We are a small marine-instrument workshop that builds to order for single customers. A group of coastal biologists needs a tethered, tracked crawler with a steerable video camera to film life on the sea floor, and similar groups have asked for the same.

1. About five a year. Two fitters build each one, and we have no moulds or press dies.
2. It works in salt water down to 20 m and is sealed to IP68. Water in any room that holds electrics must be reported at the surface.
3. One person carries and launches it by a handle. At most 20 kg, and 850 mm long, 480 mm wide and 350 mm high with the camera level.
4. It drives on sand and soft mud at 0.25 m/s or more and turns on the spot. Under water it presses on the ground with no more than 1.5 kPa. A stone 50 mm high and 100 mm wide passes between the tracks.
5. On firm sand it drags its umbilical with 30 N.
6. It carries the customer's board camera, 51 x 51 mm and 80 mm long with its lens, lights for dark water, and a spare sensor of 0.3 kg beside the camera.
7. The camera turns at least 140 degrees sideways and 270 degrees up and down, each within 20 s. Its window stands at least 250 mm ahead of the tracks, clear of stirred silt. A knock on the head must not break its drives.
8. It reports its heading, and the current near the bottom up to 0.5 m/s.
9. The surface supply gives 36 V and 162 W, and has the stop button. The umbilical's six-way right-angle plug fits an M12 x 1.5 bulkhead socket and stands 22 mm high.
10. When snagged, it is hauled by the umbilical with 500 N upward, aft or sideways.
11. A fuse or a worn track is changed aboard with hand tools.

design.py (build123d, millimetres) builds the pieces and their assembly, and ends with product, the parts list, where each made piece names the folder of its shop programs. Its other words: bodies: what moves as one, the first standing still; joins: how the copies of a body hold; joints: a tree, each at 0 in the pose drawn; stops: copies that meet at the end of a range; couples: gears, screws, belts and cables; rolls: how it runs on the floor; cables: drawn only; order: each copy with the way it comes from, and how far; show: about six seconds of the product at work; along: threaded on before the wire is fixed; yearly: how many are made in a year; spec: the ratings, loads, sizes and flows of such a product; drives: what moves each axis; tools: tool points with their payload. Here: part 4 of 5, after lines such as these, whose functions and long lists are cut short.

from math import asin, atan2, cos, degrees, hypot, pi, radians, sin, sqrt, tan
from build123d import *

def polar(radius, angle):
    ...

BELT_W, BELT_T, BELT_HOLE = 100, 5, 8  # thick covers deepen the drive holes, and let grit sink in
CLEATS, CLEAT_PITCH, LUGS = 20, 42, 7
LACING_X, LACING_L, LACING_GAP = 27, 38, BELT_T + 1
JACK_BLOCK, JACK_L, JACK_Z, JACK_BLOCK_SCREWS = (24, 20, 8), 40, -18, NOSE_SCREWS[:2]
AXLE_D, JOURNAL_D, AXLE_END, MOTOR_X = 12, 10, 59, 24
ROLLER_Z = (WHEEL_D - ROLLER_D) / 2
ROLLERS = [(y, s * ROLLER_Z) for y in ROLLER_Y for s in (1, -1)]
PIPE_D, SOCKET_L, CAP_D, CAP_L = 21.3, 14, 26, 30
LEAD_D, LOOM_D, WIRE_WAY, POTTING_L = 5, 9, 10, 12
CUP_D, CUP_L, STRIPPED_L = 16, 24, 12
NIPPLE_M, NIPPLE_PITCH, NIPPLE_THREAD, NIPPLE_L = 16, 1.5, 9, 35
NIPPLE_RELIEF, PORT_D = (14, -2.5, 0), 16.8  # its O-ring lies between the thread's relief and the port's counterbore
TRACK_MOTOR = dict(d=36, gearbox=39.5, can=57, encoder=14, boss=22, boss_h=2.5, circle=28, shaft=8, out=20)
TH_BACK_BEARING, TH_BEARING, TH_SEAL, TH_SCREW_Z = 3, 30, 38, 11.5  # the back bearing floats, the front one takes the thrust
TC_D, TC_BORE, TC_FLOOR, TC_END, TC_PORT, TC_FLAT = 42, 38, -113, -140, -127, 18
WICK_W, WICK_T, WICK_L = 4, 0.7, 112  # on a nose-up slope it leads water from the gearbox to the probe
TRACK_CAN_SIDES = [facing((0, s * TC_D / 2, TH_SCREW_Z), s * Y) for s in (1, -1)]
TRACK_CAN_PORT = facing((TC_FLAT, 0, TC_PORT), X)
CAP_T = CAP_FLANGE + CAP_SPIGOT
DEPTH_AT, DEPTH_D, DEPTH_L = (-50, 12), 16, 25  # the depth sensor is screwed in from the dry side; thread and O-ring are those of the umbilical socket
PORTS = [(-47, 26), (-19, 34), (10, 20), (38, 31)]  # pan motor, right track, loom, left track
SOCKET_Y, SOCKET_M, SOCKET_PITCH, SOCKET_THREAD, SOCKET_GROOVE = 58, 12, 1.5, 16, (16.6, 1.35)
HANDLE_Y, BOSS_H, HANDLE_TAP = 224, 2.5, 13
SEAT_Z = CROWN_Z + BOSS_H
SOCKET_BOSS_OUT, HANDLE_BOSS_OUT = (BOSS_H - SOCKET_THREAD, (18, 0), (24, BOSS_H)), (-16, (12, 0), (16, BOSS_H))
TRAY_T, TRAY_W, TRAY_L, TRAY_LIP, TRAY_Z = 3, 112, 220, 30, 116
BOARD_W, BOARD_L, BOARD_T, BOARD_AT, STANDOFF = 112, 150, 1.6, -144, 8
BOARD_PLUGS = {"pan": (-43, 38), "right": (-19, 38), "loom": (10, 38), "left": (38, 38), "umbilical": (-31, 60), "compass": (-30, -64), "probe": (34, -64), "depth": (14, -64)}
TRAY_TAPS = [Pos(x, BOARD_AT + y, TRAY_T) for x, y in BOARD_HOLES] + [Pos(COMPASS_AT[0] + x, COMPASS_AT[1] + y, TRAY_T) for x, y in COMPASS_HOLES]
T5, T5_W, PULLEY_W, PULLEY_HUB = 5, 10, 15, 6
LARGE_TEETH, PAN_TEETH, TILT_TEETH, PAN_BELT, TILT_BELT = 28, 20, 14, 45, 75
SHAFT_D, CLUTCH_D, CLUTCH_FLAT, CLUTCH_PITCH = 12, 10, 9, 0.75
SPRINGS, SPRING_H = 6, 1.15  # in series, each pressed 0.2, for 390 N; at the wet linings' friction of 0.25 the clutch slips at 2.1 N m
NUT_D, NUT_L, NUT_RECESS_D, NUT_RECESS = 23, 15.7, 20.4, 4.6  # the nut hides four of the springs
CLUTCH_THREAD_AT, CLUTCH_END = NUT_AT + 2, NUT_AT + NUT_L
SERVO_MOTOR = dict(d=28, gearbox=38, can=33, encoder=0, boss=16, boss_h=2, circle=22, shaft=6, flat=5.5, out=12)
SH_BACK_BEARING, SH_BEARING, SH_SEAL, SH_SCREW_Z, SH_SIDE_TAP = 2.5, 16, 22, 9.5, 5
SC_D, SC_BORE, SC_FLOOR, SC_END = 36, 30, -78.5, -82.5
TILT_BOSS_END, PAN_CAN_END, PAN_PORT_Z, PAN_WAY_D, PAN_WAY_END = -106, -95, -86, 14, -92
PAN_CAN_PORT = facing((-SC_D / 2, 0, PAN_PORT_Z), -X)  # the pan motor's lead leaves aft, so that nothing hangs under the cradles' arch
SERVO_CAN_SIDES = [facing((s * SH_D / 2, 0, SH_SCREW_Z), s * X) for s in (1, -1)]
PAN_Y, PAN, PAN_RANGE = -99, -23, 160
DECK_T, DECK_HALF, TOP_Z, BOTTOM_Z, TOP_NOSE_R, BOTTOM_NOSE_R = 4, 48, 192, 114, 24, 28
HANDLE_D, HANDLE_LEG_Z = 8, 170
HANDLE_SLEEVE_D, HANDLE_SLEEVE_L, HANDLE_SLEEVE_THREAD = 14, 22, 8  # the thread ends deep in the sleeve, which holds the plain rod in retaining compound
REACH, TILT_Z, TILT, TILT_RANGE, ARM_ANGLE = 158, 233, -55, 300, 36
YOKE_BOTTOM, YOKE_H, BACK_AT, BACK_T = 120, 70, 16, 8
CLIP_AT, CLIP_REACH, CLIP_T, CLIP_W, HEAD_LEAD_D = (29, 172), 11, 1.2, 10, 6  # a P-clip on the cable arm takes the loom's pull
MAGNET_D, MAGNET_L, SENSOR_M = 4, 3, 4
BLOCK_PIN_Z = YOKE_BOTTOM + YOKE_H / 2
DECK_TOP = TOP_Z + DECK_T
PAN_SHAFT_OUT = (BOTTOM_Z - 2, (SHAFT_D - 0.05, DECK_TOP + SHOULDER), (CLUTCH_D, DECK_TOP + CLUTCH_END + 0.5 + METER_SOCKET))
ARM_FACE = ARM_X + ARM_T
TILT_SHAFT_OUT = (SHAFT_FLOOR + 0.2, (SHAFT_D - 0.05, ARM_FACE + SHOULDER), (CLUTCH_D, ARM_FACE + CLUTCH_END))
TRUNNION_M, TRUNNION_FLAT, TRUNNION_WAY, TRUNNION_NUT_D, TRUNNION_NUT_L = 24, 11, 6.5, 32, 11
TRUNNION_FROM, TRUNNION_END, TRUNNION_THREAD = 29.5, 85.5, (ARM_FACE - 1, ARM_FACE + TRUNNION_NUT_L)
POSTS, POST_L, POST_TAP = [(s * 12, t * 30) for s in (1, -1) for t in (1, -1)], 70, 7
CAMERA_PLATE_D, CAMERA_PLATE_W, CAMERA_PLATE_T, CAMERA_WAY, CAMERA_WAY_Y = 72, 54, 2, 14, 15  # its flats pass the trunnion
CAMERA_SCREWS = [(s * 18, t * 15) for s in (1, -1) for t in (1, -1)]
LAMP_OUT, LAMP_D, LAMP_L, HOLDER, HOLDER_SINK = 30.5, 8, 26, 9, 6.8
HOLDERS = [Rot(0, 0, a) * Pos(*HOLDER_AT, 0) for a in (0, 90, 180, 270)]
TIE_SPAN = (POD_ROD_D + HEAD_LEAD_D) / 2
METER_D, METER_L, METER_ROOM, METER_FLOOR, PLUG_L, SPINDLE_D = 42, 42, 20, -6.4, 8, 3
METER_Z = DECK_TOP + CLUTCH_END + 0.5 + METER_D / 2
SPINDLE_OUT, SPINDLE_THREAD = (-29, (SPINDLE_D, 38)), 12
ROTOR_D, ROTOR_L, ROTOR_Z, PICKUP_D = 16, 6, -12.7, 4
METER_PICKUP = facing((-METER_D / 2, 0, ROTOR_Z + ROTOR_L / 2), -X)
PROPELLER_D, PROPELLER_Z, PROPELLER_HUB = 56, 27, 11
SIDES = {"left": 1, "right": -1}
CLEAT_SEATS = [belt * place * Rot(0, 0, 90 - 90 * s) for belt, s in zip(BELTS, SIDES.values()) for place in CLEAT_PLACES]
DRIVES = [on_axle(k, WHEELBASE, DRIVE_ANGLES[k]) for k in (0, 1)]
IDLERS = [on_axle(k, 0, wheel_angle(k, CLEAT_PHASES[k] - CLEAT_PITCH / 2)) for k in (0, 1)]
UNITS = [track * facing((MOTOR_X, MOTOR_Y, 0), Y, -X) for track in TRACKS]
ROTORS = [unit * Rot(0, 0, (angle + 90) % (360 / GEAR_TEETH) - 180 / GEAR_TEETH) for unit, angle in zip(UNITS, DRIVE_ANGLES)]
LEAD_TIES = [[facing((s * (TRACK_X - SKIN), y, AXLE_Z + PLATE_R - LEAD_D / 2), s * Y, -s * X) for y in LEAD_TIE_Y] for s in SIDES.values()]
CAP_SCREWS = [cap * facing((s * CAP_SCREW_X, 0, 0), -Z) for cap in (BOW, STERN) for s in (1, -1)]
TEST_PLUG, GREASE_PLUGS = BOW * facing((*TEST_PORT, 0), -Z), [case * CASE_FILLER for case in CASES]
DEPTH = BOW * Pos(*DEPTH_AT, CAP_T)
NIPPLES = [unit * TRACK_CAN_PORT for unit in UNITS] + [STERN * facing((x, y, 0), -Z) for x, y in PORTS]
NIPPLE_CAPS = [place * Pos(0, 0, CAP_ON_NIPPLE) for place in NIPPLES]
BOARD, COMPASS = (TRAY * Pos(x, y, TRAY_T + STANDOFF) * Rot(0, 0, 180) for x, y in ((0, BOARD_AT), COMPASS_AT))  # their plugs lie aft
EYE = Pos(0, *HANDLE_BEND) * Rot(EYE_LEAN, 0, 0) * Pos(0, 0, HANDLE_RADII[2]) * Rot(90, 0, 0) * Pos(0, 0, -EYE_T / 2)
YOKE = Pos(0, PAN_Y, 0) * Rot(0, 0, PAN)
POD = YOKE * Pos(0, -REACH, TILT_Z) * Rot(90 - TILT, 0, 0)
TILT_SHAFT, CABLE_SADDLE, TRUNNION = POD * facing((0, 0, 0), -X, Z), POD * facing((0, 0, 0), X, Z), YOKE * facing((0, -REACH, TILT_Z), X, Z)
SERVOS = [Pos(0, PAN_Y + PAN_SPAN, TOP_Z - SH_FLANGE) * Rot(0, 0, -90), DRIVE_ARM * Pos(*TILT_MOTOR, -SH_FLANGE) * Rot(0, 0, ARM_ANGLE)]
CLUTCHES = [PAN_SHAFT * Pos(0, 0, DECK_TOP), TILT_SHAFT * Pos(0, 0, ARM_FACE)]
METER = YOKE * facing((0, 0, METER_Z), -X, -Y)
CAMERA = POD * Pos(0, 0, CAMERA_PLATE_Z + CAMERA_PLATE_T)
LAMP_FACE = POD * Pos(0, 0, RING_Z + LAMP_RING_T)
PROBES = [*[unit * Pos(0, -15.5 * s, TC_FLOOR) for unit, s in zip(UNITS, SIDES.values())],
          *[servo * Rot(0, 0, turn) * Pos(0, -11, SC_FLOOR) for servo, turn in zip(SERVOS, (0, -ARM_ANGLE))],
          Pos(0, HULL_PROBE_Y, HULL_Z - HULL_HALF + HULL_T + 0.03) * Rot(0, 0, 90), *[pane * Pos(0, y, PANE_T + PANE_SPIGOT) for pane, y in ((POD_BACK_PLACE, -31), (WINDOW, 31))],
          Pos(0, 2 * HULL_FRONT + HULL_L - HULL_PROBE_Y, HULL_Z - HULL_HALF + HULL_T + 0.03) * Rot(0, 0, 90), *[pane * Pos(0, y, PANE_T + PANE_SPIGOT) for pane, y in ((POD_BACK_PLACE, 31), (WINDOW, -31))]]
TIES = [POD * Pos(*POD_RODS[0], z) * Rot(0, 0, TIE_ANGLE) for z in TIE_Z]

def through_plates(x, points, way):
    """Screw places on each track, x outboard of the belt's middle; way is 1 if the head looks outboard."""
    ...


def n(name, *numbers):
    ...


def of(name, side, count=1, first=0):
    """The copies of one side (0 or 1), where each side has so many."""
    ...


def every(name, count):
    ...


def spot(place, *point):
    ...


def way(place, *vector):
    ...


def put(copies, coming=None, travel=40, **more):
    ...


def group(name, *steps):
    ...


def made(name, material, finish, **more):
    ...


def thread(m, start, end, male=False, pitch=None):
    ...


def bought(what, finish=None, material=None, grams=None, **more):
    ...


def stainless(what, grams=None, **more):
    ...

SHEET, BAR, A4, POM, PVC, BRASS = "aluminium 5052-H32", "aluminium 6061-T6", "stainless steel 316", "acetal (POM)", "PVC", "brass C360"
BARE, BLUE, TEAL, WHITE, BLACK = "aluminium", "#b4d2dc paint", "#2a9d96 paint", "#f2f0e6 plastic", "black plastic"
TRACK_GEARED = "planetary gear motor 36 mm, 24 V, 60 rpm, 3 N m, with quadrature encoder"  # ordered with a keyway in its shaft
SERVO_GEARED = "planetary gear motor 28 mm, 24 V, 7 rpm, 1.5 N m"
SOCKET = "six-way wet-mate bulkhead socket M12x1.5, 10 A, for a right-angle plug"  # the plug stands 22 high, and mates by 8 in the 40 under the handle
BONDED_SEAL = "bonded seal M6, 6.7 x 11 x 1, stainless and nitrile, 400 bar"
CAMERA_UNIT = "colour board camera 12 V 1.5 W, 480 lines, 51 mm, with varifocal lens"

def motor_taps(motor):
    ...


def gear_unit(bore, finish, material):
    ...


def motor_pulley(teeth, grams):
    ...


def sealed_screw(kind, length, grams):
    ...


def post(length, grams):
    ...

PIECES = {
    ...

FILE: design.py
    **made("Rear cap", BAR, TEAL, threads=[thread(NIPPLE_M, (x, y, -NIPPLE_RELIEF[1]), (x, y, CAP_T), pitch=NIPPLE_PITCH) for x, y in PORTS]),
    **made("Socket boss", BAR, BLUE, threads=[thread(SOCKET_M, (0, 0, BOSS_H), (0, 0, SOCKET_BOSS_OUT[0]), pitch=SOCKET_PITCH)]), **made("Handle boss", BAR, BLUE),
    **made("Hull ring", SHEET, BLUE), **made("Handle", A4, A4), **made("Handle foot", A4, A4), **made("Handle stay", A4, A4),
    **made("Handle sleeve", A4, A4, threads=[thread(HANDLE_D, (0, 0, 0), (0, 0, HANDLE_SLEEVE_THREAD))]), **made("Tether eye", A4, A4), **made("Tray", SHEET, BARE),
    **made("Nipple", PVC, "#2a9d96 plastic", threads=[thread(NIPPLE_M, (0, 0, NIPPLE_RELIEF[1]), (0, 0, -NIPPLE_THREAD), True, NIPPLE_PITCH)]),
    **made("Lead cap", PVC, WHITE), **made("Loom cap", PVC, WHITE), **made("Control board", "FR4", "green plastic"),
    **made("Outer plate", SHEET, BARE), **made("Inner plate", SHEET, BARE), **made("Outer nose plate", SHEET, BARE), **made("Inner nose plate", SHEET, BARE),
    **made("Track belt", "rubber CR", "black rubber"), **made("Cleat", "aluminium 6063-T6", BARE),
    **made("Sprocket wheel", POM, BLACK), **made("Drive rim", POM, BLACK), **made("Idler wheel", POM, BLACK), **made("Rim wheel", POM, BLACK), **made("Roller", POM, BLACK),
    **made("Track mount", BAR, BARE), **made("Jack block", BAR, BARE), **made("Seal spacer", SHEET, BARE),
    **made("Gear case", BAR, BARE), **made("Case cover", BAR, BARE), **made("Gear sleeve", A4, A4),
    **made("Idler axle", A4, A4), **made("Drive axle", A4, A4), **made("Roller rod", A4, A4),
    **made("Motor bulkhead", BAR, BARE), **made("Tail bulkhead", BAR, BARE), **made("Track motor shaft", A4, A4), **made("Track motor head", BAR, BARE),
    **made("Track motor can", BAR, BARE, threads=[thread(NIPPLE_M, (TC_FLAT + NIPPLE_RELIEF[1], 0, TC_PORT), (TC_FLAT - NIPPLE_THREAD, 0, TC_PORT), pitch=NIPPLE_PITCH)]),
    **made("Bracket bar", BAR, BARE), **made("Top plate", SHEET, BARE), **made("Bottom plate", SHEET, BARE),
    **made("Servo shaft", A4, A4), **made("Servo head", BAR, TEAL), **made("Pan motor can", PVC, "#2a9d96 plastic"), **made("Tilt motor can", PVC, "#2a9d96 plastic"),
    **made("Clutch plate", A4, A4), **made("Friction washer", "phenolic laminate", "#8a5a2c plastic"),
    **made("Clutch nut", BRASS, "brass", threads=[thread(CLUTCH_D, (0, 0, NUT_RECESS), (0, 0, NUT_L), pitch=CLUTCH_PITCH)]),
    **made("Pan shaft", A4, A4, threads=[thread(CLUTCH_D, (0, 0, DECK_TOP + CLUTCH_THREAD_AT), (0, 0, PAN_SHAFT_OUT[-1][1]), True, CLUTCH_PITCH)]),
    **made("Pan block", BAR, TEAL), **made("Yoke back", BAR, TEAL), **made("Drive arm", SHEET, TEAL), **made("Cable arm", SHEET, TEAL), **made("Yoke corner", "aluminium 6063-T6", TEAL),
    **made("Trunnion", A4, A4, threads=[thread(TRUNNION_M, *[(0, 0, z) for z in TRUNNION_THREAD], True, NIPPLE_PITCH)]),
    **made("Trunnion nut", POM, WHITE, threads=[thread(TRUNNION_M, (0, 0, 0), (0, 0, TRUNNION_NUT_L), pitch=NIPPLE_PITCH)]),
    **made("Meter body", POM, "#f0e8c8 plastic"), **made("Meter plug", POM, "#f0e8c8 plastic"),
    **made("Meter spindle", A4, A4, threads=[thread(SPINDLE_D, (0, 0, SPINDLE_OUT[1][1]), (0, 0, SPINDLE_OUT[1][1] - SPINDLE_THREAD), True)]),
    **made("Pod tube", PVC, BLUE), **made("Pod saddle", PVC, "#e6dfc0 plastic"), **made("Cable saddle", PVC, "#e6dfc0 plastic"), **made("Inner saddle", PVC, "#e6dfc0 plastic"),
    **made("Tilt shaft", A4, A4, threads=[thread(CLUTCH_D, (0, 0, ARM_FACE + CLUTCH_THREAD_AT), (0, 0, TILT_SHAFT_OUT[-1][1]), True, CLUTCH_PITCH)]),
    **made("Pod back", "acrylic", "clear"), **made("Pod window", "acrylic", "clear"), **made("Pod rod", "brass C260", "brass"),
    **made("Camera plate", SHEET, BARE), **made("Lens baffle", POM, BLACK), **made("Lamp ring", SHEET, "#b8283c paint"), **made("Lamp strap", A4, A4),

    **{name: stainless("ISO7380 " + size) for size, names in {
        "M3x4": ["Strap screw"], "M3x6": ["Board screw", "Track can screw", "Camera plate screw", "Camera screw", "Corner screw"], "M3x8": ["Meter screw"],
        "M3x10": ["Servo can screw", "Servo head screw", "Cover screw"], "M4x8": ["Outer nose screw", "Inner nose screw", "Clip screw"],
        "M4x12": ["Tray screw", "Rod screw", "Bracket screw", "Arm screw", "Bulkhead screw"], "M4x16": ["Jack block screw", "Stay screw"], "M5x12": ["Mount screw"],
        "M5x16": ["Block screw", "Anode screw"], "M6x8": ["Grease plug"], "M6x12": ["Idler screw", "Test plug"], "M6x20": ["Hull screw"]}.items() for name in names},
    **sealed_screw("Track", 50, 3.2), **sealed_screw("Servo", 35, 2.4), "Bar screw": stainless("ISO4762 M5x30"),
    "Mount bolt": stainless("ISO4762 M6x35"), "Mount nut": stainless("ISO7040 M6"),
    "Track head screw": stainless("ISO4762 M3x25"), "Jack screw": stainless(f"ISO4017 M5x{JACK_L}"), "Jack nut": stainless("ISO4032 M5"),
    "Trunnion clip": stainless("DIN6799 10"), "Trunnion set screw": stainless("ISO4026 M4x5"),
    "Servo shaft set screw": stainless("ISO4026 M3x4"), "Baffle set screw": stainless("ISO4026 M3x6"),
    "Plug set screw": stainless("ISO4026 M3x10"), "Stop screw": stainless("ISO4762 M6x12"), "Stop nut": stainless("ISO7040 M6"),
    "Outer nose washer": stainless("ISO7089 M4"), "Inner nose washer": stainless("ISO7089 M4"), "Servo head washer": stainless("ISO7089 M3"),
    **{name: stainless("shim ring 10 x 16 x 1, stainless, DIN 988", 1) for name in ("Axle shim", "Pinion shim")},
    "Gear shim": stainless("shim ring 12 x 18 x 1, stainless, DIN 988", 1),  # thinner ones are mixed behind gear and pinion to set the backlash
    **{name: stainless("ISO4026 M4x6") for name in ("Pinion set screw", "Pulley set screw", "Clutch set screw")},
    "Holder screw": stainless("ISO10642 M3x8"), "Handle bolt": stainless("ISO4017 M5x16"),
    "Handle nut": stainless(f"ISO4032 M{HANDLE_D}"), "Pod nut": bought("ISO4032 M3", "brass"), "Pod washer": bought("NYLON M3"),
    "Bonded seal ring": stainless(BONDED_SEAL, 0.32), "Bonded seal lip": bought(BONDED_SEAL, "black rubber", "rubber NBR", 0.02),
    "Pan cross pin": stainless("ISO2338 4x30"), "Tilt cross pin": stainless("ISO2338 3x40"),
    "Track back bearing inner ring": bought("BEARING 6801"), "Track back bearing outer ring": bought("BEARING 6801"),
    **{f"Servo back bearing {ring} ring": bought("ball bearing 6700 ZZ, 10 x 15 x 4", "steel", "bearing steel 100Cr6", 0.9) for ring in ("inner", "outer")},
    "Track bearing inner ring": bought("BEARING 6900"), "Track bearing outer ring": bought("BEARING 6900"),
    "Servo bearing inner ring": bought("BEARING 686"), "Servo bearing outer ring": bought("BEARING 686"),
    "Track can O-ring": bought("ORING 34x2"), "Servo can O-ring": bought("ORING 27x1.5"), "Pod O-ring": bought("ORING 75.87x2.62"), "Trunnion O-ring": bought("ORING 9x1.5"),
    "Centre magnet": bought("MAGNET 4x3"),  # it is bedded in epoxy
    "Hull O-ring": bought("O-ring 145.72 x 2.62, nitrile, laid in an oval groove", "black rubber", "rubber NBR", 3),
    "Socket O-ring": bought("ORING 12.42x1.78"), "Depth O-ring": bought("ORING 12.42x1.78"), "Nipple O-ring": bought("ORING 14x1.78"), "Track nose O-ring": bought("ORING 33x1.5"), "Cover O-ring": bought("ORING 41x1.5"),
    "Umbilical socket": bought(SOCKET, "brass", BRASS, 25, threads=[thread(SOCKET_M, (0, 0, 0), (0, 0, -SOCKET_THREAD), True, SOCKET_PITCH)]),
    "Umbilical insert": bought(SOCKET, "black rubber", "rubber CR", 4),
    "Leak probe": bought("two-wire leak probe, self-adhesive", "#c8a040 plastic", "FR4", 0.3),
    "Board standoff": post(STANDOFF, 1.5), "Camera standoff": post(POST_L, 15),
    "Anode": bought("zinc bar anode 130 x 18 x 16, bolt-on", "zinc", "zinc", 240),
    "Cable clip": bought("nylon P-clip 6 mm, 10 wide, M4, black", BLACK, "PA6", 0.65, flexible=True),
    **{name: bought("cable tie 2.5 x 100, nylon, 80 N", BLACK, "PA6", 0.3, flexible=True) for name in ("Cable tie", "Lead tie", "Twin tie")},
    "Lead potting": bought("epoxy potting compound", BLACK, "resin", 4.8), "Boss potting": bought("epoxy potting compound, small fill", BLACK, "resin", 0.8),

    "Loom potting": bought("epoxy potting compound, thin-bodied", BLACK, "resin", 4.2),
    "Compass": bought("compass board 5 V, I2C", "blue plastic", "FR4", 7),
    "Depth sensor": stainless("pressure sensor 0 to 4 bar absolute, within 0.02 bar, 5 V, 0.5 to 4.5 V out, M12x1.5", 60,
                              threads=[thread(SOCKET_M, (0, 0, 0), (0, 0, -SOCKET_THREAD), True, SOCKET_PITCH)]),
    "Wick": bought(f"woven glass tape, {WICK_W} x {WICK_T}", "white", "glass", 0.5, flexible=True),
    "Cleat rivet": stainless("semi-tubular belt rivet 4 x 9, flat head", 1.1, set=True),
    "Belt lacing": stainless(f"wire-hook belt lacing for {BELT_T} mm belting, {LACING_L} long, with hinge pin", 2.5, set=True),
    "Axle key": stainless("parallel key DIN6885 A 4 x 4 x 25", 3), "Gear key": stainless("parallel key DIN6885 A 4 x 4 x 16", 2),
    "Pinion key": stainless("parallel key DIN6885 A 3 x 3 x 14", 1), "Track motor key": stainless("parallel key DIN6885 A 2 x 2 x 14", 0.4),
    "Axle gear": gear_unit(AXLE_D, "bronze", "phosphor bronze"), "Pinion": gear_unit(10, A4, A4),
    "Axle bush": bought("flanged plain bush 10 x 12 x 5, flange 18, plastic", "dark grey plastic", POM, 0.6),
    **{name: bought("flanged plain bush 12 x 14 x 6, flange 20, plastic", "dark grey plastic", POM, 0.6) for name in ("Pivot bush", "Case bush")},
    "Trunnion bush": bought("flanged plain bush 14 x 16 x 6, flange 22, plastic", "dark grey plastic", POM, 0.7),
    "Track gear motor": bought(TRACK_GEARED, "zinc steel", "mild steel S235", 410, threads=motor_taps(TRACK_MOTOR)),
    "Track gear motor output": bought(TRACK_GEARED, "steel", "steel C45", 10),
    "Servo gear motor": bought(SERVO_GEARED, "zinc steel", "mild steel S235", 190, threads=motor_taps(SERVO_MOTOR)),
    "Servo gear motor output": bought(SERVO_GEARED, "steel", "steel C45", 4),
    **{name: bought("shaft circlip DIN 471 10 x 1", "blackened steel", "spring steel", 0.4, flexible=True) for name in ("Circlip", "Pinion circlip")},
    "Track shaft seal": bought("rotary shaft seal 10 x 22 x 7, short-lip pressure type, nbr, 316 spring, 5 bar", "black rubber", "rubber NBR", 4),
    "Servo shaft seal": bought("rotary shaft seal 6 x 16 x 7, short-lip pressure type, nbr, 316 spring, 5 bar", "black rubber", "rubber NBR", 2),
    "Case seal": bought("rotary shaft seal 12 x 19 x 5, short-lip pressure type, nbr, 316 spring, 5 bar", "black rubber", "rubber NBR", 2),
    "Centre switch": bought("sealed reed switch M4, 0.5 A", BLACK, "PA6", 3, threads=[thread(SENSOR_M, (0, 0, 0), (0, 0, -5), True)]),
    "Pan motor pulley": motor_pulley(PAN_TEETH, 34), "Tilt motor pulley": motor_pulley(TILT_TEETH, 18),
    "Clutch pulley": bought(f"timing pulley T5, {LARGE_TEETH} teeth, 10 mm belt, plain bore 10, no hub", "black", BAR, 58),
    "Pan belt": bought(f"timing belt T5, 10 wide, endless, {PAN_BELT * T5} long, {PAN_BELT} teeth", "black rubber", "TPU", 5),
    "Tilt belt": bought(f"timing belt T5, 10 wide, endless, {TILT_BELT * T5} long, {TILT_BELT} teeth", "black rubber", "TPU", 8),
    "Disc spring": bought("disc spring DIN 2093 B, 20 x 10.2 x 0.8, 745 N", A4, "stainless spring steel 301", 1.5, flexible=True),
    "Meter pickup": bought("potted Hall switch M4 x 12, 5 V", BLACK, "PA6", 1, threads=[thread(PICKUP_D, (0, 0, 0), (0, 0, -12), True)]),
    "Meter magnet": bought("ferrite ring magnet 16 x 3 x 6, 16 poles", "dark grey", "ferrite", 6),
    "Propeller": bought("two-blade model propeller 56 mm, M3", "#e0a030 plastic", "PA6", 2, threads=[thread(SPINDLE_D, (0, 0, 0), (0, 0, PROPELLER_HUB))]),
    "Camera": bought(CAMERA_UNIT, BLACK, "ABS", 130, threads=[thread(3, (x, y, 0), (x, y, 6)) for x, y in CAMERA_SCREWS]),
    "Lens glass": bought(CAMERA_UNIT, "clear", "glass", 4),
    "Lamp holder": bought("ceramic lamp holder G4, 2 A, with potted leads", "white", "ceramic", 2, threads=[thread(3, (0, 0, 0), (0, 0, 5))]),
    "Lamp": bought("halogen capsule lamp G4, 12 V 20 W", "clear", "glass", 2),  # four in series on 36 V take 51 W in all
    "Lamp seal": bought("silicone sealant, neutral cure", "#f2f0e6 rubber", "silicone", 0.3),
    "Hose clamp": stainless("worm-drive hose clamp 80 to 100, band 16", 35, flexible=True),
}

BODIES = {"frame": ["Hull tube-1"]}
JOINTS, COUPLES, DRIVEN = [], [], []
for k, (side, s) in enumerate(SIDES.items()):
    BODIES[f"{side} drive"] = [copy for name in ("Sprocket wheel", "Drive rim", "Drive axle", "Axle key", "Gear key", "Axle gear", "Gear shim", "Gear sleeve") for copy in of(name, k)]
    BODIES[f"{side} idler"] = [*of("Idler wheel", k), *of("Rim wheel", k)]
    BODIES[f"{side} rotor"] = [*of("Track gear motor output", k), *of("Track motor shaft", k), *of("Track motor key", k), *of("Track bearing inner ring", k),
                               *of("Track back bearing inner ring", k), *of("Circlip", k), *of("Pinion circlip", k), *of("Pinion shim", k), *of("Pinion key", k), *of("Pinion", k),
                               *of("Pinion set screw", k)]
    JOINTS += [{"name": f"{side} track", "type": "hinge", "on": "frame", "moves": f"{side} drive", "at": spot(DRIVES[k], 0, 0, 0), "axis": [1, 0, 0]},
               {"name": f"{side} idler", "type": "hinge", "on": "frame", "moves": f"{side} idler", "at": spot(IDLERS[k], 0, 0, 0), "axis": [1, 0, 0]},
               {"name": f"{side} rotor", "type": "hinge", "on": "frame", "moves": f"{side} rotor", "at": spot(UNITS[k], 0, 0, TH_BEARING), "axis": [0, 1, 0]}]
    COUPLES += [{"follows": f"{side} rotor", "drive": f"{side} track", "ratio": -s, "between": [*of("Pinion", k), *of("Axle gear", k)]},
                {"follows": f"{side} idler", "drive": f"{side} track", "between": [*of("Idler wheel", k), *of("Sprocket wheel", k)], "belt": f"Track belt-{k + 1}"}]
    DRIVEN += [{"joint": f"{side} track", "by": [*of("Track gear motor", k), *of("Track gear motor output", k)], "rated": 2.7, "peak": 5, "speed": 360}]
for k, place in enumerate(through_plates(0, ROLLERS, 1), 1):
    BODIES[f"roller {k}"] = n("Roller", k)
    JOINTS += [{"name": f"roller {k}", "type": "hinge", "on": "frame", "moves": f"roller {k}", "at": spot(place, 0, 0, 0), "axis": [1, 0, 0]}]


def servo_rotor_copies(k, pulley_name):
    return [*of("Servo gear motor output", k), *of("Servo shaft", k), *of("Servo shaft set screw", k), *of("Servo bearing inner ring", k),
            *of("Servo back bearing inner ring", k), pulley_name, *of("Pulley set screw", k)]


def clutch_copies(k):
    return [*of("Clutch pulley", k), *of("Clutch plate", k, 2), *of("Friction washer", k, 2), *of("Disc spring", k, SPRINGS), *of("Clutch nut", k), *of("Clutch set screw", k)]


BODIES |= {
    "pan rotor": servo_rotor_copies(0, "Pan motor pulley-1"),
    "yoke": ["Pan shaft-1", "Pan block-1", "Pan cross pin-1", "Yoke back-1", *every("Block screw", 2), "Centre magnet-1", "Drive arm-1", "Cable arm-1", *every("Arm screw", 6),
             "Stop screw-3", "Stop nut-3", "Cable clip-1", "Clip screw-1", "Pivot bush-3", *clutch_copies(0), *every("Yoke corner", 2), *every("Corner screw", 4),
             "Trunnion-1", *every("Trunnion O-ring", 2), "Trunnion clip-1", "Trunnion nut-1", "Trunnion set screw-1", "Boss potting-3", "Lead cap-7",
             "Meter body-1", "Meter screw-1", "Meter plug-1", "Plug set screw-1", "Meter pickup-1", "Servo back bearing outer ring-2", *of("Servo head washer", 1, 4),
             "Servo gear motor-2", "Servo head-2", *of("Servo screw O-ring", 1, 4), *of("Servo motor screw", 1, 4), "Servo bearing outer ring-2", "Servo shaft seal-2",
             "Servo can O-ring-2", "Tilt motor can-1", *of("Servo can screw", 1, 2), *of("Servo head screw", 1, 4), "Leak probe-4", "Boss potting-2", "Lead cap-6", "Tilt belt-1"],
    "tilt rotor": servo_rotor_copies(1, "Tilt motor pulley-1"),
    "pod": ["Pod tube-1", "Pod saddle-1", "Cable saddle-1", "Inner saddle-1", "Trunnion bush-1", "Tilt shaft-1", "Tilt cross pin-1", *clutch_copies(1),
            "Pod back-1", "Pod window-1", *every("Pod O-ring", 2), *every("Pod rod", 4), *every("Pod washer", 8), *every("Pod nut", 8), *n("Leak probe", 6, 7, 9, 10),
            *every("Camera standoff", 4), "Camera plate-1", *every("Camera plate screw", 4), "Camera-1", "Lens glass-1", *every("Camera screw", 4), "Lens baffle-1",
            "Baffle set screw-1", "Lamp ring-1", *every("Lamp holder", 4), *every("Holder screw", 4), *every("Lamp", 4), *every("Lamp seal", 4),
            *every("Lamp strap", 2), *every("Strap screw", 2), "Hose clamp-1", *every("Cable tie", 2)],
    "meter rotor": ["Meter spindle-1", "Meter magnet-1", "Propeller-1"],
}
PAN_LIMITS = [-PAN_RANGE / 2 - PAN, PAN_RANGE / 2 - PAN]
TILT_LIMITS = [ARM_ANGLE - TILT_RANGE / 2 - TILT, ARM_ANGLE + TILT_RANGE / 2 - TILT]
ACROSS, AHEAD = way(YOKE, -1, 0, 0), way(YOKE, 0, -1, 0)
JOINTS += [
    {"name": "pan", "type": "hinge", "on": "frame", "moves": "yoke", "at": [0, PAN_Y, BLOCK_PIN_Z], "axis": [0, 0, 1], "range": PAN_LIMITS},
    {"name": "pan rotor", "type": "hinge", "on": "frame", "moves": "pan rotor", "at": spot(SERVOS[0], 0, 0, SH_BEARING), "axis": [0, 0, 1]},
    {"name": "tilt", "type": "hinge", "on": "yoke", "moves": "pod", "at": spot(POD, 0, 0, 0), "axis": ACROSS, "range": TILT_LIMITS},
    {"name": "tilt rotor", "type": "hinge", "on": "yoke", "moves": "tilt rotor", "at": spot(SERVOS[1], 0, 0, SH_BEARING), "axis": ACROSS},
    {"name": "meter", "type": "hinge", "on": "yoke", "moves": "meter rotor", "at": spot(METER, 0, 0, 0), "axis": ACROSS},
]
COUPLES += [{"follows": "pan rotor", "drive": "pan", "between": ["Pan motor pulley-1", "Clutch pulley-1"], "belt": "Pan belt-1"},
            {"follows": "tilt rotor", "drive": "tilt", "between": ["Tilt motor pulley-1", "Clutch pulley-2"], "belt": "Tilt belt-1"}]
DRIVEN += [{"joint": "pan", "by": ["Servo gear motor-1", "Servo gear motor output-1"], "rated": 1.9, "peak": 2.1, "speed": 30},
           {"joint": "tilt", "by": ["Servo gear motor-2", "Servo gear motor output-2"], "rated": 2, "peak": 2.1, "speed": 21}]  # the clutches set the peak


def joined(how, first, second):
    """Pairs two lists of copies; a single second copy pairs with all of the first list."""
    first, second = ([c] if isinstance(c, str) else c for c in (first, second))
    return [[a, second[k * len(second) // len(first)], how] for k, a in enumerate(first)]


LEAD_NIPPLES = n("Nipple", 1, 2, 3, 4, 6)
JOINS = [
    *joined("weld", [*every("Cradle", 2), *every("Hull ring", 2), "Socket boss-1", "Handle boss-1"], "Hull tube-1"), *joined("weld", ["Tether eye-1", "Handle foot-1"], "Handle-1"),  # TIG fillets
    *joined("glue", [*every("Lead cap", 7), "Loom cap-1"], [*LEAD_NIPPLES, "Tilt motor can-1", "Trunnion-1", "Nipple-5"]),  # PVC cement and epoxy
    *joined("glue", [*every("Lead potting", 5), *every("Boss potting", 3), "Loom potting-1"], [*LEAD_NIPPLES, "Pan motor can-1", "Tilt motor can-1", "Trunnion-1", "Nipple-5"]),
    *joined("glue", every("Leak probe", 10), [*every("Track motor can", 2), "Pan motor can-1", "Tilt motor can-1", *2 * ["Hull tube-1", "Pod back-1", "Pod window-1"]]),
    *joined("glue", every("Wick", 2), every("Track motor can", 2)),
    *joined("glue", ["Pod saddle-1", "Cable saddle-1", "Inner saddle-1"], "Pod tube-1"), *joined("glue", "Centre magnet-1", "Yoke back-1"), *joined("glue", every("Lamp seal", 4), every("Lamp", 4)),
    *joined("tie", every("Lead tie", 3) + every("Twin tie", 3), every("Inner plate", 2)),
    *joined("glue", "Meter magnet-1", "Meter spindle-1"), *joined("glue", "Lens glass-1", "Camera-1"), *joined("tie", every("Cable tie", 2), "Pod rod-1"),
    # Bushes and shaft seals are sold oversize for their seats, and are drawn as fitted.
    *joined("press", every("Axle bush", 4), [*every("Outer plate", 2), *every("Inner plate", 2)]),
    *joined("press", [*every("Pivot bush", 3), "Trunnion bush-1"], ["Top plate-1", "Bottom plate-1", "Drive arm-1", "Cable saddle-1"]),
    *[join for name in ("Case bush", "Case seal") for join in joined("press", every(name, 4), ["Gear case-1", "Case cover-1", "Gear case-2", "Case cover-2"])],
    *joined("press", every("Track bearing inner ring", 2), every("Track motor shaft", 2)), *joined("press", every("Track bearing outer ring", 2), every("Track motor head", 2)),
    *joined("press", every("Track back bearing inner ring", 2), every("Track motor shaft", 2)), *joined("press", every("Servo back bearing inner ring", 2), every("Servo shaft", 2)),
    *joined("press", every("Servo bearing inner ring", 2), every("Servo shaft", 2)),
    *joined("press", every("Track shaft seal", 2), every("Track motor head", 2)), *joined("press", every("Servo shaft seal", 2), every("Servo head", 2)),
    *joined("press", "Pan cross pin-1", "Pan block-1"), *joined("press", "Tilt cross pin-1", "Tilt shaft-1"),
    *joined("press", every("Lamp", 4), every("Lamp holder", 4)),  # the pins are plugged into spring contacts
    *joined("clamp", ["Pod tube-1", *every("Lamp strap", 2)], "Hose clamp-1"),  # it holds the lamp straps on the tube
    *joined("stake", every("Cleat rivet", 4 * CLEATS), every("Cleat", 2 * CLEATS)), *joined("stake", every("Cleat rivet", 4 * CLEATS), every("Track belt", 2)),
    *joined("clamp", every("Belt lacing", 4), every("Track belt", 2)),  # each hook is a clip, closed on the belt's end
]

FORE, AFT, UP, DOWN = (0, -1, 0), (0, 1, 0), (0, 0, 1), (0, 0, -1)


def motor_unit_steps(k, kind, frame, rotor, can, probe_copy):
    """A track unit or a pan or tilt unit, from the gear motor to the closed can."""
    out, back, radial = way(frame, 0, 0, 1), way(frame, 0, 0, -1), way(rotor, 1, 0, 0)
    sides = TRACK_CAN_SIDES if kind == "Track" else SERVO_CAN_SIDES
    back_bearing, bearing = (of(f"{name} inner ring", k) + of(f"{name} outer ring", k) for name in (f"{kind} back bearing", f"{kind} bearing"))
    # Both bearings are pressed on while the shaft stands on an anvil, before it meets the gear motor.
    if kind == "Track":
        # A stepped anvil backs shaft and head, and the press bears on both rings of the front bearing.
        head = [group(can + " head", put(of("Track motor shaft", k)), put(back_bearing, back), put(of("Track motor head", k), out, 80), put(bearing, out, 60),
                      put(of("Circlip", k), out), put(of("Seal spacer", k), out)),
                put(of("Track motor key", k), radial), put(f"@{can} head", out)]
    else:
        head = [group(can + " shaft", put(of("Servo shaft", k)), put(back_bearing, back), put(bearing, out, 60)), put(f"@{can} shaft", out),
                put(of("Servo shaft set screw", k), radial), put(of("Servo head", k), out, 80)]
    return [put(of(f"{kind} gear motor", k) + of(f"{kind} gear motor output", k)), *head,
            *[put([screw, ring], out, 60) for screw, ring in zip(of(f"{kind} motor screw", k, 4), of(f"{kind} screw O-ring", k, 4))],
            put(of(f"{kind} shaft seal", k), out), put(of(f"{kind} can O-ring", k), back, 130),
            group(can + " with probe", put(can), put(probe_copy, out, 150), *([put(of("Wick", k), out, 150)] if kind == "Track" else [])), put(f"@{can} with probe", back, 150),
            *[put(screw, way(frame * place, 0, 0, 1)) for screw, place in zip(of(f"{kind} can screw", k, 2), sides)]]


def sealed_screw_steps(screws, first, out):
    """Screws over the bonded seals that follow the first so many."""
    rings, lips = (of(f"Bonded seal {part}", 0, len(screws), first) for part in ("ring", "lip"))
    return [*[put([ring, lip], out) for ring, lip in zip(rings, lips)], put(screws, out)]


def track_steps(k, side, s):
    """A track is built and set on the bench, and bolted to the cradles as one."""
    out, inward, bolts = (s, 0, 0), (-s, 0, 0), of("Mount bolt", k, 4)
    cleats = [step for j, place in enumerate(CLEAT_SEATS[k * CLEATS:(k + 1) * CLEATS], k * CLEATS)
              for step in (put(of("Cleat", j), way(place, 0, 0, 1), 15), put(of("Cleat rivet", j, 2), way(place, 0, 0, -1), 15))]
    rollers = [put(copy, (0, 0, -z / ROLLER_Z), 15) for copy, (_, z) in zip(of("Roller", k, 4), ROLLERS)]
    jacks = [step for screw, lock in zip(of("Jack screw", k, 2), of("Jack nut", k, 2)) for step in (group(screw + " with nut", put(screw), put(lock, FORE)), put(f"@{screw} with nut", AFT))]
    bushes, seals, keyed = of("Case bush", k, 2), of("Case seal", k, 2), way(DRIVES[k], 1, 0, 0)
    drive = group(
        f"{side} drive unit", *motor_unit_steps(k, "Track", UNITS[k], ROTORS[k], f"Track motor can-{k + 1}", f"Leak probe-{k + 1}"),
        put(of("Motor bulkhead", k), AFT, 60), put(of("Track nose O-ring", k), AFT), put(of("Pinion circlip", k), AFT), put(of("Pinion shim", k), AFT),
        put(of("Pinion key", k), way(ROTORS[k], 1, 0, 0)), put(of("Pinion", k), AFT), put(of("Pinion set screw", k), way(ROTORS[k], 0, 1, 0)),
        group(f"{side} case", put(of("Gear case", k)), put(bushes[0], inward), put(seals[0], out)), put(f"@{side} case", AFT, 50), put(of("Track head screw", k, 4), FORE),
        group(f"{side} axle", put(of("Drive axle", k)), put(of("Gear key", k), keyed), put(of("Axle gear", k), out, 80), put(of("Gear sleeve", k), out, 60), put(of("Gear shim", k), inward, 60)),
        put(f"@{side} axle", inward, 70),
        group(f"{side} cover", put(of("Case cover", k)), put(bushes[1], out), put(seals[1], inward), put(of("Cover O-ring", k), out)), put(f"@{side} cover", inward, 70),
        put(of("Cover screw", k, 4), inward), *sealed_screw_steps(of("Grease plug", k), len(CAP_SCREWS) + 1 + k, way(GREASE_PLUGS[k], 0, 0, 1)),
        put(of("Axle key", k), keyed), put(of("Sprocket wheel", k), inward, 70), put(of("Drive rim", k), out), put(of("Axle shim", k), out), put(of("Axle shim", k, first=2), inward),
        put(of("Tail bulkhead", k), FORE, 60), *jacks,
        group(f"{side} nipple", put(of("Nipple", k)), put(of("Nipple O-ring", k), out)), put(f"@{side} nipple", inward),
        put(of("Lead potting", k), in_place="poured"), put(of("Lead cap", k), inward))
    return [
        group(f"{side} track", put(of("Inner plate", k)), put(of("Axle bush", k, first=2), out), put(of("Track mount", k, 2), inward), put(of("Mount screw", k, 4), out),
              put(of("Inner nose plate", k), out), put(of("Inner nose washer", k, 4), inward), put(of("Inner nose screw", k, 2), inward),
              put(of("Jack block", k, first=2), out), put(of("Jack block screw", k, 2, 4), inward),
              put(of("Idler axle", k), out), put(of("Idler screw", k, first=2), inward), put(of("Roller rod", k, 4), out), put(of("Rod screw", k, 4, 8), inward),
              drive, put(f"@{side} drive unit", out, 130), put(of("Bulkhead screw", k, 2, 4), inward),
              put(of("Idler wheel", k), out, 120), put(of("Rim wheel", k), out, 70),
              # The belt goes on open, with its rollers laid in it, and is laced last.
              group(f"{side} belt", put(of("Track belt", k)), *cleats, *rollers), put(f"@{side} belt", out, 130),
              group(f"{side} outer wall", put(of("Outer plate", k)), put(of("Axle bush", k), inward), put(of("Outer nose plate", k), inward),
                    put(of("Outer nose washer", k, 6), out), put(of("Outer nose screw", k, 4), out), put(of("Jack block", k), inward), put(of("Jack block screw", k, 2), out)),
              put(f"@{side} outer wall", out), put(of("Rod screw", k, 4) + of("Bulkhead screw", k, 2) + of("Idler screw", k), out),
              put(of("Belt lacing", k, 2), in_place="threaded")),
        put(f"@{side} track", out, 60), put(bolts[:2], FORE), put(bolts[2:], AFT), put(of("Mount nut", 2 * k, 2), AFT, 15), put(of("Mount nut", 2 * k + 1, 2), FORE, 15),
    ]


def clutch_steps(k, motor_pulley_copy, belt_copy):
    out, (under, over) = way(CLUTCHES[k], 0, 0, 1), (0, 1)
    plates_, linings = of("Clutch plate", k, 2), of("Friction washer", k, 2)
    return [put(plates_[under], out, 60), put(linings[under], out, 60),
            group(belt_copy + " on pulleys", put(of("Clutch pulley", k)), put(motor_pulley_copy, out), put(belt_copy, in_place="wound")), put(f"@{belt_copy} on pulleys", out, 60),
            put(of("Pulley set screw", k), way(SERVOS[k], 1, 0, 0), 10), put(linings[over], out), put(plates_[over], out), *[put(spring, out) for spring in of("Disc spring", k, SPRINGS)],
            put(of("Clutch nut", k), out), put(of("Clutch set screw", k), way(CLUTCHES[k], 1, 0, 0), 15)]


LOOK, POD_REAR, LEFTWARD = way(POD, 0, 0, 1), way(POD, 0, 0, -1), way(YOKE, 1, 0, 0)


ORDER = [
    put(every("Cradle", 2)), put("Hull tube-1", UP), put(["Socket boss-1", "Handle boss-1"], UP), put("Hull ring-1", FORE), put("Hull ring-2", AFT),
    put("Anode-1", AFT), put(of("Anode screw", 0, 2), AFT), put("Anode-2", FORE), put(of("Anode screw", 1, 2), FORE),
    put("Socket O-ring-1", UP), put(["Umbilical socket-1", "Umbilical insert-1"], UP), put("Leak probe-5", path=[[0, 0, 20], [0, -50, 0]]), put("Leak probe-8", path=[[0, 0, 20], [0, 50, 0]]),
    *[step for k, (side, s) in enumerate(SIDES.items()) for step in track_steps(k, side, s)],
    # The hull's two probes share a plug, which is put in while the tray is still half out.
    group("bow", put("Front cap-1"), put("Hull O-ring-1", AFT), put("Depth O-ring-1", AFT), put("Depth sensor-1", AFT), put("Tray-1", AFT), put(every("Tray screw", 2), AFT, 240),
          put(every("Board standoff", len(TRAY_TAPS)), UP), put(["Control board-1", "Compass-1"], UP), put(every("Board screw", len(TRAY_TAPS)), UP),
          put(every("Bracket bar", 2), FORE), put(every("Bar screw", 4), FORE),
          group("lower deck", put("Bottom plate-1"), put("Pivot bush-2", UP), put(every("Stop screw", 2), UP), put(every("Stop nut", 2), DOWN), put("Centre switch-1", DOWN)),
          put("@lower deck", FORE, 150), put(of("Bracket screw", 0, 4, 2), UP, 20)),
    put("@bow", FORE, 260), *sealed_screw_steps(of("Hull screw", 0, 2), 0, FORE),
    group("tilt unit", *motor_unit_steps(1, "Servo", SERVOS[1], SERVOS[1], "Tilt motor can-1", "Leak probe-4"), put("Boss potting-2", in_place="poured"), put("Lead cap-6", LEFTWARD)),
    group("yoke", put("Yoke back-1"), put("Centre magnet-1", DOWN), put("Pan block-1", way(YOKE, 0, 1, 0)), put(every("Block screw", 2), AHEAD),
          group("drive side", put("Drive arm-1"), put("Pivot bush-3", LEFTWARD), put("Yoke corner-2", LEFTWARD), put("Corner screw-4", LEFTWARD),
                put("@tilt unit", LEFTWARD), put(of("Servo head washer", 1, 4), ACROSS), put(of("Servo head screw", 1, 4), ACROSS)),
          put("@drive side", ACROSS, 160), put(of("Arm screw", 1, 3), ACROSS), put("Corner screw-3", AHEAD),
          group("pod tube", put("Pod tube-1"), put("Pod saddle-1", ACROSS), put("Cable saddle-1", LEFTWARD), put("Inner saddle-1", POD_REAR, 80), put("Trunnion bush-1", LEFTWARD),
                put("Tilt shaft-1", ACROSS), put("Tilt cross pin-1", way(POD, 0, 1, 0), 50)),
          put("@pod tube", LEFTWARD, 160),
          group("trunnion", put("Trunnion-1"), put("Trunnion O-ring-2", ACROSS), put("Trunnion O-ring-1", ACROSS)),
          group("cable side", put("Cable arm-1"), put("Stop screw-3", ACROSS), put("Stop nut-3", LEFTWARD), put("Yoke corner-1", ACROSS), put("Corner screw-2", ACROSS),
                put("@trunnion", ACROSS), put("Trunnion nut-1", LEFTWARD), put("Trunnion set screw-1", UP), put("Boss potting-3", in_place="poured"), put("Lead cap-7", LEFTWARD)),
          put("@cable side", LEFTWARD, 70), put(of("Arm screw", 0, 3), LEFTWARD), put("Corner screw-1", AHEAD), put("Trunnion clip-1", POD_REAR, 80),
          put("Cable clip-1", LEFTWARD), put("Clip screw-1", LEFTWARD)),
    put("@yoke", UP, 130),
    group("pan unit", *motor_unit_steps(0, "Servo", SERVOS[0], SERVOS[0], "Pan motor can-1", "Leak probe-3"), put("Boss potting-1", in_place="poured")),
    group("upper deck", put("Top plate-1"), put("Pivot bush-1", DOWN), put("@pan unit", DOWN), put(of("Servo head washer", 0, 4), UP), put(of("Servo head screw", 0, 4), UP)),
    put("@upper deck", UP, 170), put(of("Bracket screw", 0, 2), UP),
    put("Pan shaft-1", UP, 130), put("Pan cross pin-1", LEFTWARD), *clutch_steps(0, "Pan motor pulley-1", "Pan belt-1"), *clutch_steps(1, "Tilt motor pulley-1", "Tilt belt-1"),
    group("handle", put("Handle-1"), put("Tether eye-1", way(EYE, 0, 1, 0)), put("Handle foot-1", AFT), put("Handle stay-1", DOWN, 60), put("Handle sleeve-1", DOWN, 60)),
    put("@handle", UP, 60), put("Handle nut-1", DOWN, 15), put(every("Stay screw", 2), UP), put("Handle bolt-1", UP),
    # The lead's coil reaches out of the tube's rear end, where camera and probes are plugged in.
    group("camera", put(["Camera-1", "Lens glass-1"]), put("Camera plate-1", POD_REAR), put(every("Camera screw", 4), POD_REAR)),
    group("pod back", put("Pod back-1"), put("Pod O-ring-1", LOOK), put(n("Leak probe", 6, 9), LOOK), put(every("Camera standoff", 4), LOOK), put("@camera", LOOK),
          put(every("Camera plate screw", 4), LOOK, 60), put("Lens baffle-1", LOOK), put("Baffle set screw-1", way(POD, 0, -1, 0))),
    put("@pod back", POD_REAR, 170),
    put("Hose clamp-1", LOOK),
    group("window", put("Pod window-1"), put("Pod O-ring-2", POD_REAR), put(n("Leak probe", 7, 10), POD_REAR)), put("@window", LOOK), put(every("Pod rod", 4), LOOK, 210),
    put(of("Pod washer", 0, 4), POD_REAR), put(of("Pod washer", 1, 4), LOOK), put(of("Pod nut", 0, 4), POD_REAR), put(of("Pod nut", 1, 4), LOOK),
    group("lamps", put("Lamp ring-1"), *[step for holder_copy, lamp_copy, place in zip(every("Lamp holder", 4), every("Lamp", 4), HOLDERS) for step in (
        group(holder_copy + " with lamp", put(holder_copy), put(lamp_copy, way(LAMP_FACE * place, 1, 0, 0), 10), put(lamp_copy.replace("Lamp", "Lamp seal"), in_place="poured")),
        put(f"@{holder_copy} with lamp", LOOK))],
        put(every("Holder screw", 4), POD_REAR), put(every("Lamp strap", 2), LOOK, 50), put(every("Strap screw", 2), LOOK)),
    put("@lamps", LOOK, 50), put(every("Cable tie", 2), in_place="tied"),
    group("meter", put("Meter body-1"), group("spindle", put("Meter spindle-1"), put("Meter magnet-1", LEFTWARD)), put("@spindle", LEFTWARD, 70),
          put("Meter plug-1", LEFTWARD), put("Plug set screw-1", way(YOKE, 0, 1, 0)), put("Propeller-1", ACROSS), put("Meter pickup-1", way(YOKE, 0, 1, 0))),
    put("@meter", UP), put("Meter screw-1", AHEAD),
    # The rear cap lies face up on a stand. The four leads go through caps and nipples with bare ends, are potted, and only then get their plugs.
    group("stern", put("Rear cap-1"), *[step for k in (3, 4, 5, 6) for step in (group(f"nipple {k}", put(f"Nipple-{k}"), put(f"Nipple O-ring-{k}", FORE)), put(f"@nipple {k}", AFT))],
          put([*n("Lead potting", 3, 4, 5), "Loom potting-1"], in_place="poured"), put([*n("Lead cap", 3, 4, 5), "Loom cap-1"], AFT), put("Hull O-ring-2", FORE)),
    # With the cap held 80 off, these plugs and the socket's are put into the board through the open stern. Then the hull is shut and tested under vacuum.
    put("@stern", AFT, 80), *sealed_screw_steps(of("Hull screw", 1, 2), 2, AFT), *sealed_screw_steps(["Test plug-1"], len(CAP_SCREWS), FORE),
    put(every("Lead tie", 3) + every("Twin tie", 3), in_place="tied"),
]

WORLD = Location()


def run(body, place, *points):
    """Stations of a cable on one body, in the coordinates of place. A point may carry its direction as three more numbers."""
    return [(body, Vector(spot(place, *p[:3])), Vector(way(place, *p[3:])) if p[3:] else None) for p in points]


def cable(d, finish, *runs):
    stations, through = [station for part in runs for station in part], []
    for k, (body, point, direction) in enumerate(stations):
        if direction is None:
            before, after = point - stations[k - 1][1], stations[k + 1][1] - point
            direction = before * (after.length / before.length) + after * (before.length / after.length)
        through += [[body, list(point), [round(v, 3) for v in direction.normalized()]]]
    return {"d": d, "finish": finish, "through": through}


PLUG_Z = TRAY_Z + TRAY_T + STANDOFF + BOARD_T + 10
YELLOW, CREAM, JACKET, CORE = "#e8c020 rubber", "#efe0a0 rubber", "black rubber", "red plastic"
WIRE = 1.2


def plug(name):
    return run("frame", BOARD, (*BOARD_PLUGS[name], PLUG_Z - BOARD.position.Z, 0, 0, 1))


def service_loop(name, k):
    """From a plug on the board to a nipple of the stern. The bight holds 120 of spare lead, so that the rear cap can stand off while the plug is put in."""
    (x, y), z, r = BOARD_PLUGS[name], PLUG_Z - BOARD.position.Z, 3 * LEAD_D
    bight = run("frame", BOARD * Pos(x, y, z), (0, -r, r, 0, -1, 0), (0, -3 * r, r, 0, -1, 0), (0, -4 * r, 2 * r, 0, 0, 1), (0, -3 * r, 3 * r, 0, 1, 0))
    return plug(name) + bight + run("frame", NIPPLES[2 + k], (0, 0, -NIPPLE_THREAD - 5, 0, 0, 1))


def out_of_cap(k):
    return run("frame", NIPPLE_CAPS[2 + k], (0, 0, CAP_L + 1, 0, 0, 1))


def coil(radius, start, end, first, turns):
    """Points on a helix about z, a quarter turn apart; negative turns run clockwise."""
    count, hand = round(4 * abs(turns)), 1 if turns > 0 else -1
    rise = (end - start) / (2 * pi * radius * abs(turns))
    return [(*polar(radius, first + 90 * hand * k), start + (end - start) * k / count, *polar(1, first + 90 * hand * (k + 1)), rise) for k in range(count + 1)]


def through_ties(k, lead):
    """Forward along a track's inner plate, as the first or second lead from it."""
    return [station for place in LEAD_TIES[k][::-1] for station in run("frame", place, ((lead - 0.5) * LEAD_D, 0, 0, 0, 0, 2 * k - 1))]


def track_cables(k, s, name, port_number, loop):
    """In the can, 170 of cores lie coiled, so that it draws off far enough to uncover the motor's plug."""
    def side(*points):
        return run("frame", WORLD, *[[s * v if j % 3 == 0 else v for j, v in enumerate(point)] for point in points])

    return [cable(LEAD_D, YELLOW, service_loop(name, port_number), out_of_cap(port_number), side(*loop), through_ties(k, 1), side((89, 86, 105, -0.1, -1, -0.05), (76, 64, 76, 0, 0, -1)),
                  run("frame", UNITS[k] * TRACK_CAN_PORT, (0, 0, 62, 0, 0, -1), (0, 0, -NIPPLE_THREAD, 0, 0, -1))),
            cable(2.5, CORE, run("frame", UNITS[k], (TC_FLAT - NIPPLE_THREAD, 0, TC_PORT, -1, 0, 0), *coil(7.5, TC_PORT - 2, TC_FLOOR - 6, 135, 3.25), (0, 0, TC_FLOOR - 1.5, 0, 0, 1))),
            cable(WIRE, CORE, run("frame", UNITS[k], (TC_FLAT - NIPPLE_THREAD, -2 * s, TC_PORT, -1, 0, 0), (4, -3 * s, TC_PORT + 5, 0, 0, 1), (4.5, -6 * s, TC_FLOOR - 1, 0, -0.3 * s, 1)),
                  run("frame", PROBES[k], (4.5, 2.5 * s, 1, 0, -s, 0)))]


def servo_cores(k, body, entry):
    """The motor's two cores lie coiled behind it, so that the can draws off."""
    entry, floor = run(body, SERVOS[k], entry), SC_FLOOR + 1
    return [*[cable(WIRE, CORE, entry, run(body, SERVOS[k] * Rot(0, 0, turn), (2.5, 2.5, floor, 1, 1, 1), *coil(13, floor + 1.8, floor + 5.6, 90, 1.5), (9, 0, floor + 4, 0, 1, 0)))
              for turn in (0, 180)],
            cable(WIRE, CORE, entry, run(body, PROBES[2 + k], (0, 8.5, 0, 0, -1, 1), (0, 2.5, 1, 0, -1, 0)))]


def lamp_terminal(k, leaving):
    return run("pod", LAMP_FACE * HOLDERS[k], (-HOLDER / 2, 0, HOLDER / 2, -1, 0, 0) if leaving else (0, HOLDER / 2, HOLDER / 2, 0, -1, 0))


BRANCH, SPLICE, KNOT = (21, 28, 215), (48, -24, 194), (71, -38, 206)
FROM_SPLICE = run("frame", WORLD, (*SPLICE, 0.35, -0.35, -0.9))
JACKET_END = run("frame", NIPPLES[4], (0, 0, NIPPLE_L - CUP_L + STRIPPED_L, 0, 0, 1))

#   36 V: four DRV8871 bridges at two thirds duty for the 24 V motors, limited to 1.9 A for a track and 0.9 A for pan and tilt.
#   36 V behind a 2 A fuse and a MOSFET in the plus lead: four lamps in series, 1.4 A; switched off, they are dead in the water. A comparator on the depth sensor holds the MOSFET off up to 1.15 bar absolute; no command overrules it, and a broken lead reads as air.
#   12 V, 0.5 A, from a step-down converter: camera, whose video leaves by a transformer and a pair of its own.   5 V, 0.5 A, from a second one: controller, RS-485, encoders, compass, depth sensor, meter pickup.
#   Left and right track motor, encoder and leak probe: their own bridge, counter and filtered input, by the two yellow leads.
#   Pan motor and probe: bridge and input, by the lead that is tied beside the right track's.
#   Tilt motor and probe, camera, pod probes, lamps, meter pickup and centre switch: by the black loom, which branches at two moulded splices.
#   No brakes and no stop button on the vehicle: the surface box cuts the 36 V, and the controller stops all bridges when commands cease. It holds those of pan and tilt off while a track's is on.
CABLES = [
    # The socket's lead lies in a loop, so that its plug hangs out of the stern while the tray goes in.
    cable(LEAD_D, JACKET, run("frame", WORLD, (0, SOCKET_Y, SEAT_Z - SOCKET_THREAD, 0, 0, -1), (8, 76, 178, 0.7, 1, 0), (38, 108, 178, 0, 1, 0), (20, 126, 178, -1, 0, 0), (2, 108, 176, 0, -1, 0),
                              (-15, 91, 173, -1, 0, 0), (-33, 108, 170, 0, 1, -0.1), (-32, 206, 162, 0, 1, -0.1)),
          run("frame", BOARD, (*BOARD_PLUGS["umbilical"], PLUG_Z - BOARD.position.Z, 0, 0, -1))),
    cable(2, CORE, plug("compass"), run("frame", COMPASS, (0, 13, BOARD_T + 6, 0, 0, -1))),
    cable(2, CORE, plug("depth"), run("frame", WORLD, (34, 86, 160)), run("frame", DEPTH, (0, 0, 7 + DEPTH_L, 0, 0, -1))),
    cable(WIRE, CORE, plug("probe"), run("frame", WORLD, (48, 104, 148), (66, 116, 138), (70, 160, 122), (58, 176, 110), (30, 150, 97), (4, 75, 93)), run("frame", PROBES[4], (5, 0, 1, -1, 0, 0))),
    cable(WIRE, CORE, run("frame", PROBES[7], (-5, 1.5, 1, -1, 0, 0)), run("frame", PROBES[4], (5, 1.5, 1, -1, 0, 0))),
    # The four stern leads hang in loops outside too, so that the rear cap can be drawn back 80 on them; that uncovers the plugs and both fuses.
    *track_cables(0, 1, "left", 3, [(44, 346, 156), (54, 342, 104), (69, 305, 92), (86, 270, 110)]),
    *track_cables(1, -1, "right", 1, [(25, 346, 164), (48, 355, 129), (73, 339, 104), (82, 302, 97), (90, 268, 110)]),
    cable(LEAD_D, JACKET, service_loop("pan", 0), out_of_cap(0), run("frame", WORLD, (-46, 343, 152, 0, 0, -1), (-50, 340, 102), (-62, 304, 91), (-80, 270, 111)), through_ties(1, 2),
          run("frame", WORLD, (-86, 70, 116, 0.05, -1, 0), (-78, 34, 104), (-54, 14, 90), (-18, 0, 81)), run("frame", SERVOS[0] * PAN_CAN_PORT, (0, 0, 6, 0, 0, -1), (0, 0, -14, 0, 0, -1))),
    *servo_cores(0, "frame", (14 - SC_D / 2, 0, PAN_PORT_Z, 1, 0, 0)),
    cable(LEAD_D, CORE, service_loop("loom", 2), JACKET_END),
    cable(LOOM_D, JACKET, JACKET_END, out_of_cap(2), run("frame", WORLD, (18, 354, 138, 0.3, 0, -1), (40, 322, 107, 0.4, -1, 0), (58, 291, 138, 0.25, 0, 1), (64, 291, 167, 0.15, 0, 1), (69, 260, 198, 0, -1, 0), (60, 182, 201), (45, 127, 208), (28, 68, 213), (*BRANCH, 0, -1, 0)), FROM_SPLICE),
    cable(LEAD_D, JACKET, run("frame", WORLD, (*BRANCH, 0, -1, 0), (44, 2, 213), (61, -6, 188), (62, -4, 150), (56, -4, 118), (47, -28, 96), (14, -98, 78, -0.5, -1, -0.1)),
          run("frame", WORLD, (0, PAN_Y - BACK_AT - BACK_T / 2, BOTTOM_Z - 16, 0, 0, 1))),

    # It hangs in a bight for the pan's range, and rises through the clip.
    cable(HEAD_LEAD_D, JACKET, FROM_SPLICE, run("yoke", YOKE, (72, -3, 126, -0.3, -1, -0.1), (ARM_FACE + 6, -CLIP_AT[0] + 2, 150, -0.1, -0.2, 1),
                                                *[(ARM_FACE + CLIP_T + HEAD_LEAD_D / 2, -CLIP_AT[0], CLIP_AT[1] + s * CLIP_W / 2, 0, 0, 1) for s in (-1, 1)], (*KNOT, 0.5, -0.6, 0.7))),
    # This loop keeps close to the cap, and clears the hull at the pan's stop.
    cable(LEAD_D, CREAM, run("yoke", YOKE, (*KNOT, 1, -0.2, 0), (110, -52, 172, 0, 0, -1)), run("yoke", SERVOS[1], (0, 0, TILT_BOSS_END - 16, 0, 0, 1), (0, 0, SC_FLOOR - 5, 0, 0, 1))),
    *servo_cores(1, "yoke", (0, 0, SC_FLOOR - 5, 0, 0, 1)),
    cable(LEAD_D, CREAM, run("yoke", YOKE, (*KNOT, 0.3, -1, 0), (94, -78, 211, 0.7, -1, 0.25), (120, -140, 230, 0, -1, 0.2)), run("yoke", TRUNNION, (0, 0, TRUNNION_END + 17, 0, 0, -1), (0, 0, TRUNNION_FROM, 0, 0, -1))),
    # Inside the pod 250 of loose cores lie in a coil about the tilt axis, which winds and unwinds by less than half a turn.
    cable(3, CORE, run("yoke", TRUNNION, (0, 0, TRUNNION_FROM, 0, 0, -1)), run("pod", TILT_SHAFT, *coil(10, -17, -2, -90, -3.25)), run("pod", CAMERA, (0, CAMERA_WAY_Y, -4, 0, 0, 1))),
    cable(WIRE, CORE, run("pod", POD, (4, 0, -10, 0, -0.3, -1), (6, -20, -40)), run("pod", PROBES[5], (0, 2.5, 1, 0, -1, 0))),
    cable(WIRE, CORE, run("pod", POD, (4, 0, -10, 0, 0.3, -1), (6, 20, -40)), run("pod", PROBES[8], (0, -2.5, 1, 0, 1, 0))),
    cable(WIRE, CORE, run("pod", PROBES[6], (5, 0, 1, 1, 0, 0)), run("pod", POD, (22, -22, 95), (31, 0, 95), (22, 22, 95)), run("pod", PROBES[9], (5, 0, 1, -1, 0, 0))),
    cable(WIRE, CORE, run("pod", POD, (4, 0, -10, -1, 0, 0), (-30, -10, 4, -0.1, 0, 1), (-31, -12, 50, 0, 0, 1), (-22, -25, 82)), run("pod", PROBES[6], (-5, 0, 1, 1, 0, 0))),
    cable(3, JACKET, run("yoke", YOKE, (*KNOT, -0.3, 0.5, 1), (52, 4, 242), (22, 34, METER_Z)), run("yoke", METER * METER_PICKUP, (0, 0, 0, 0, 0, -1))),
    cable(HEAD_LEAD_D, JACKET, run("yoke", YOKE, (*KNOT, 0.3, -1, 0), (78, -76, 228, -0.1, -0.5, 0.9)),
          run("pod", POD, (47, 39, -20)), *[run("pod", place, (TIE_SPAN, 0, 0, 0, 0, 1)) for place in TIES], run("pod", POD, (37, 49, 104, 0, 0, 1))),
    cable(WIRE, YELLOW, run("pod", POD, (36, 49, 104, 0, 0, 1), (26, 47, 118), (-6, 42, 121)), lamp_terminal(0, 0)),
    *[cable(WIRE, YELLOW, lamp_terminal(k, 1), run("pod", LAMP_FACE * HOLDERS[k], (-19, -8, 5), (-22, -32, 5)), lamp_terminal(k + 1, 0)) for k in range(3)],
    cable(WIRE, YELLOW, lamp_terminal(3, 1), run("pod", POD, (31, 33, 122), (35, 46, 117), (38, 49, 104, 0, 0, -1))),
]
